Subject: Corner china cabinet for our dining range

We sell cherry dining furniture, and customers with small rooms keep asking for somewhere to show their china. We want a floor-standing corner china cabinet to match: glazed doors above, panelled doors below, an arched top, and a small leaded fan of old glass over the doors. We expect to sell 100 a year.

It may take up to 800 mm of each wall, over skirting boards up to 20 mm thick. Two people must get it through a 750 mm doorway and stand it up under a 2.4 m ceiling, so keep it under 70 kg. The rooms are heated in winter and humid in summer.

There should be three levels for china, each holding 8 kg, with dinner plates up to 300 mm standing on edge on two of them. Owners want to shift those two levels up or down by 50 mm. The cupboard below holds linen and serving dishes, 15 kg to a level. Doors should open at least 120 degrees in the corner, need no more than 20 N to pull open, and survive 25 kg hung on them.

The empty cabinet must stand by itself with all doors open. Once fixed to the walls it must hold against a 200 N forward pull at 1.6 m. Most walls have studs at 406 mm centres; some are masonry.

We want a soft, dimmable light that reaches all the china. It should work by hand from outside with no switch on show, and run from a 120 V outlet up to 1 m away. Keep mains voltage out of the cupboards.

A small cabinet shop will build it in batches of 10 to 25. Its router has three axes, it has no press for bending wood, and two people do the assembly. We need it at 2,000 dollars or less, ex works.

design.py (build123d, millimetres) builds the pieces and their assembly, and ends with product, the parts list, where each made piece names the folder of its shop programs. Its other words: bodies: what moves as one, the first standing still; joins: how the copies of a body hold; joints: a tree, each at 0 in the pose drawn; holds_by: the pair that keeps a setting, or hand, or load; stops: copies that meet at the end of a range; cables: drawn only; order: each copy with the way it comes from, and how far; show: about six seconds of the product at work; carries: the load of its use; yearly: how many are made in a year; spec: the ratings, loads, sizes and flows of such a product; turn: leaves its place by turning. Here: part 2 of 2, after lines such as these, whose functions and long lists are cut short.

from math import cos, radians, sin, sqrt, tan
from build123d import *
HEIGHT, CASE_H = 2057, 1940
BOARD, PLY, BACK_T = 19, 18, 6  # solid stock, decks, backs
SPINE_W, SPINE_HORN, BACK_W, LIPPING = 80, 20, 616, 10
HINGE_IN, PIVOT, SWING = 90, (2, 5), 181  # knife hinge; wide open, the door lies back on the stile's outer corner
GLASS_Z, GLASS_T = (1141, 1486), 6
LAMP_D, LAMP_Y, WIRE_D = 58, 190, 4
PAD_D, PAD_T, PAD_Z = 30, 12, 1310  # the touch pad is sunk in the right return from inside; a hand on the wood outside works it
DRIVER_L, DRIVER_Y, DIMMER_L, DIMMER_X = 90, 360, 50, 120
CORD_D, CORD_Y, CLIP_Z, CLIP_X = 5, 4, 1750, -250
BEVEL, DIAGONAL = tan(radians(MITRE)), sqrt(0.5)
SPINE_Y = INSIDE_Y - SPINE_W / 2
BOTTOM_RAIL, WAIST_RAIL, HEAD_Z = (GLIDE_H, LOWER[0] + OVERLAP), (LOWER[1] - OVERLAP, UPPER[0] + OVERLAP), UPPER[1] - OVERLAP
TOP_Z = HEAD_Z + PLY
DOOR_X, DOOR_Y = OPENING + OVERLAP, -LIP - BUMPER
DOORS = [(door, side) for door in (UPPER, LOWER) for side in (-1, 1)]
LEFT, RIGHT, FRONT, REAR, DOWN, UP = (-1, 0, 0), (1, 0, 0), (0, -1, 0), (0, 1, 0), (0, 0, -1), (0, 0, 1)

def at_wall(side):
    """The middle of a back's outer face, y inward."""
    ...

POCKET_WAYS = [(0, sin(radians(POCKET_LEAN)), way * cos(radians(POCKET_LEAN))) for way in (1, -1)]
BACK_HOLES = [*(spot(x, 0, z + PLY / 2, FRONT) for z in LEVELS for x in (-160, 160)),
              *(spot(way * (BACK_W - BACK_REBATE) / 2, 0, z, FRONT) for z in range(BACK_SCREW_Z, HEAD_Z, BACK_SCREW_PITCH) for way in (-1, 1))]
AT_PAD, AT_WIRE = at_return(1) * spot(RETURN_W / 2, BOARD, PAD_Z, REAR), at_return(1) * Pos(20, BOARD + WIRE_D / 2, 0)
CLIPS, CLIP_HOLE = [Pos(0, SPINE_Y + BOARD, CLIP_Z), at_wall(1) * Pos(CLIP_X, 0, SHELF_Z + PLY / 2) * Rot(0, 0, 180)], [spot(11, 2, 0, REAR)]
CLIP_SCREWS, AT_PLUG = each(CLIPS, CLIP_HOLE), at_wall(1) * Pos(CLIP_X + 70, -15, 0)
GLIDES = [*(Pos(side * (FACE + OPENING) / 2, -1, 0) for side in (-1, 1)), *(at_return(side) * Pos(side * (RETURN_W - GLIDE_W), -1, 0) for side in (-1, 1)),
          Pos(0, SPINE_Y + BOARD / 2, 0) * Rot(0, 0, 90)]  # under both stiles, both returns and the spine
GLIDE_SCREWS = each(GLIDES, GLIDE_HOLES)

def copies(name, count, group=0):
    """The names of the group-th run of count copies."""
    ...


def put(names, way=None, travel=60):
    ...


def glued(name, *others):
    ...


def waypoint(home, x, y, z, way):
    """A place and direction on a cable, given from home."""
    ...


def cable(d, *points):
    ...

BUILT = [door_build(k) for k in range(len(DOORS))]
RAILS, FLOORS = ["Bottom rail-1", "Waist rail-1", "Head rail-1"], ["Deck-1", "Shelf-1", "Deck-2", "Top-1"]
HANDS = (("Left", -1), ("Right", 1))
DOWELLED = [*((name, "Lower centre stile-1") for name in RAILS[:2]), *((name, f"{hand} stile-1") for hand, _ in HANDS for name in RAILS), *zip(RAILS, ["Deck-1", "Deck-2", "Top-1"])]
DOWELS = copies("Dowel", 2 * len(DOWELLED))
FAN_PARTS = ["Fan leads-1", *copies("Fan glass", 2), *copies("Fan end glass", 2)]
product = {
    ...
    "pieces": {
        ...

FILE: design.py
        "Touch pad": {"bought": f"self-adhesive capacitive touch pad {PAD_D} x {PAD_T} for concealed fitting, works through 15 mm of wood", "material": "ABS", "finish": "black plastic", "grams": 8},
        "Plug": {"bought": "moulded mains plug NEMA 1-15P 125 V", "material": "PVC", "finish": "black plastic"},
        "Cord clip": {"bought": "screw-on P-clip that grips a 5 mm cord", "material": "PA6", "finish": "black plastic"},

        "Wall bracket": {"bought": "slotted anti-tip angle bracket 90 x 75 x 50 x 3", "material": "steel", "finish": "zinc steel"},
        "Wall plug": {"bought": "wall plug 8 x 40 with collar", "material": "PA6", "finish": "grey plastic"},
    },
    "bodies": {"case": ["Waist rail-1"], **{name: names for name, names, _, _ in BUILT}},
    "joins": [
        *(join for _, _, joins, _ in BUILT for join in joins),
        *(join for k, ends in enumerate(DOWELLED) for name in copies("Dowel", 2, k) for join in glued(name, *ends)),
        *(join for hand, _ in HANDS for join in [*glued(f"{hand} stile-1", *RAILS), *glued(f"{hand} return-1", f"{hand} stile-1", *FLOORS),
                                                 *glued(f"{hand} crown return-1", "Crown-1"), *glued(f"{hand} base return-1", "Base-1")]),
        *glued("Lower centre stile-1", *RAILS[:2]),
        *glued("Deck-1", RAILS[0]), *glued("Deck-2", RAILS[1]), *glued("Top-1", RAILS[2]), *glued("Shelf-1", "Shelf lipping-1"),
        *glued("Crown-1", RAILS[2]), *glued("Base-1", RAILS[0]), *glued("Waist moulding-1", RAILS[1]),
        *glued(*FAN_PARTS), *glued("Fan tape-1", "Fan leads-1", "Fan backer-1"), *glued("Right return-1", "Touch pad-1"),
        *([f"Glass shelf-{k + 1}", name, "rests"] for k in range(2) for name in copies("Shelf pin", 4, k)),
    ],
    # in its corner, the wall meets the knob at about 157 degrees, before the door meets the stile
    "joints": [{"name": name, "type": "hinge", "on": "case", "moves": name, "at": [side * (DOOR_X - PIVOT[0]), DOOR_Y + PIVOT[1], sum(door) / 2], "axis": [0, 0, side], "range": [0, SWING],
                "holds_by": [f"Catch-{k + 1}", f"Strike-{k + 1}"]} for k, ((name, *_), (door, side)) in enumerate(zip(BUILT, DOORS))],
    "stops": [{"joint": name, "at": at, "between": between} for k, (name, names, *_) in enumerate(BUILT)
              for at, between in ((0, [f"Strike-{k + 1}", f"Catch-{k + 1}"]), (SWING, [names[0], f"{HANDS[k % 2][0]} stile-1"]))],

    "cables": [
        # the lower clip holds the two-core mains cord above the skirting, at the right return; of the 1.3 m that run on to a socket, only the drop to the floor is drawn
        cable(CORD_D, waypoint(AT_PLUG, 0, 0, 7, LEFT), waypoint(CLIPS[1], 0, CORD_Y, -330, UP), waypoint(CLIPS[1], 0, CORD_Y, 0, UP),
              waypoint(at_wall(1), BACK_W / 2, -2 * CORD_Y, CLIP_Z - 200, (0.3, 0, 1)), *(((0, SPINE_Y + BOARD + CORD_Y, z), UP) for z in (CLIP_Z, TOP_Z + SPINE_HORN)),
              ((0, SPINE_Y, TOP_Z + SPINE_HORN + 18), FRONT), ((0, DRIVER_Y + DRIVER_L / 2, TOP_Z + 14), FRONT)),
        *(cable(2, ((x, DRIVER_Y - DRIVER_L / 2, TOP_Z + 12), FRONT), ((DIMMER_X + x, LAMP_Y + 17, TOP_Z + 10), FRONT)) for x in (-3, 3)),
        *(cable(2, ((DIMMER_X - DIMMER_L / 2, LAMP_Y + y, TOP_Z + 12), LEFT), ((0, LAMP_Y + y, TOP_Z), DOWN)) for y in (-3, 3)),
        cable(1.5, ((DIMMER_X, LAMP_Y - 17, TOP_Z + 10), FRONT), *(waypoint(AT_WIRE, 0, 0, z, DOWN) for z in (TOP_Z, HEAD_Z, PAD_Z + 60)), waypoint(AT_PAD, 0, 0, 0, DOWN)),
    ],
    "order": [
        put(RAILS[1]), put(DOWELS[2:4], DOWN), put("Lower centre stile-1", DOWN), put(DOWELS[:2], DOWN), put(RAILS[0], DOWN),
        put(DOWELS[4:8], LEFT), put("Left stile-1", LEFT), put(DOWELS[8:10], RIGHT), put(RAILS[2], RIGHT), put(DOWELS[10:16], RIGHT), put("Right stile-1", RIGHT),
        *(put(f"{hand} return-1", (side, round(BEVEL, 4), 0)) for hand, side in HANDS), put(DOWELS[16:], REAR),
        *(put(name, REAR, 100) for name in ("Deck-1", "Deck-2", "Top-1")), {"group": "shelf", "steps": [put("Shelf-1"), put("Shelf lipping-1", FRONT)]}, put("@shelf", REAR, 100),
        put("Spine-1", REAR), put(copies("Spine screw", 4), REAR),
        put(["Base-1", "Waist moulding-1", "Crown-1"], FRONT), {"put": copies("Moulding screw", 3), "path": [[0, 45, 0], [0, 0, -80]]}, put(copies("Moulding screw", 3, 1), REAR),
        *(step for k, (hand, side) in enumerate(HANDS) for step in (put([f"{hand} base return-1", f"{hand} crown return-1"], (side, -1, 0)), put(copies("Moulding screw", 2, 3 + k), (-side, 1, 0)))),
        put(copies("Glide", len(GLIDES)), DOWN), put(copies("Glide screw", len(GLIDE_SCREWS)), DOWN),
        put(FAN_PARTS, REAR), put("Fan tape-1", REAR), put("Fan backer-1", REAR), put(copies("Backer screw", 4), REAR),

        put("LED lamp-1", DOWN), put(copies("Lamp screw", 2), DOWN), put(["LED driver-1", "Touch dimmer-1"], UP), put(copies("Unit screw", 4), UP), put("Touch pad-1", (-1, 1, 0)),
        # with the upper centre stile out, each glass shelf goes in aslant from the front, is turned level, and is held up while its pins go in
        *(step for k, z in enumerate(GLASS_Z) for step in (
            {"put": [f"Glass shelf-{k + 1}"], "turn": {"at": [0, 0, z + GLASS_T / 2], "axis": REAR, "angle": 45}, "path": [[0, -600, 0]]},
            *(put([f"Shelf pin-{4 * k + n}" for n in numbers], way, 20) for numbers, way in (((1,), (1, 1, 0)), ((3,), (-1, 1, 0)), ((2, 4), FRONT))))),
        {"group": "centre stile", "steps": [put("Upper centre stile-1"), put(copies("Catch", 2), REAR), put(copies("Catch screw", 4), REAR)]}, put("@centre stile", FRONT),
        *({"put": copies("Pocket screw", 2, k), "path": [[round(90 * v, 2) for v in way], [0, 150, 0], [600, 0, 0]]} for k, way in enumerate(POCKET_WAYS)),
        *({"put": names, "path": [[0, 150, 0], [600, 0, 0]]} for names in (copies("Catch", 2, 1), copies("Catch screw", 4, 1))),
        *(step for k, ((name, _, _, steps), (_, side)) in enumerate(zip(BUILT, DOORS)) for step in (
            *(put([f"Hinge frame leaf-{n}", f"Hinge door leaf-{n}"], (-side, 0, 0)) for n in (2 * k + 1, 2 * k + 2)), put(copies("Frame leaf screw", 4, k), (-side, 0, 0)),
            {"group": name, "steps": steps}, put(f"@{name}", FRONT), put(copies("Door leaf screw", 4, k), REAR))),
        *(step for k, (_, side) in enumerate(HANDS) for step in (put(f"Back-{k + 1}", (side, 1, 0)), put(copies("Back screw", len(BACK_HOLES), k), (side, 1, 0)))),
        *(step for k, way in enumerate((REAR, (1, 1, 0))) for step in (put(f"Cord clip-{k + 1}", way), put(f"Clip screw-{k + 1}", way))), put("Plug-1", REAR),
        put(copies("Wall bracket", 2), UP), put(copies("Bracket screw", 4), UP),
        *(step for k, (_, side) in enumerate(HANDS) for step in (put(f"Wall plug-{k + 1}", (side, 1, 0)), put(f"Wall screw-{k + 1}", (-side, -1, 0), 80))),
    ],
    "show": [{"light": True, "seconds": 1}, {"move": {name: 100 for name, *_ in BUILT[:2]}, "seconds": 1.5}, {"move": {name: 100 for name, *_ in BUILT[2:]}, "seconds": 1.5},
             {"move": {name: 0 for name, *_ in BUILT}, "seconds": 2}],
    # it stands by itself; against tipping, a screw goes into each wall: into a stud, or in masonry into its plug. The walls are not drawn
    "carries": [*({"on": [name], "newtons": 90} for name in copies("Glass shelf", 2)), *({"on": [name], "newtons": 200} for name in FLOORS[:3])],
    "spec": {"size": [1000, None, HEIGHT], "volts": 120, "watts": 3, "loads": [{"on": "Lower left knob stile-1", "newtons": 300, "way": DOWN}]},
}
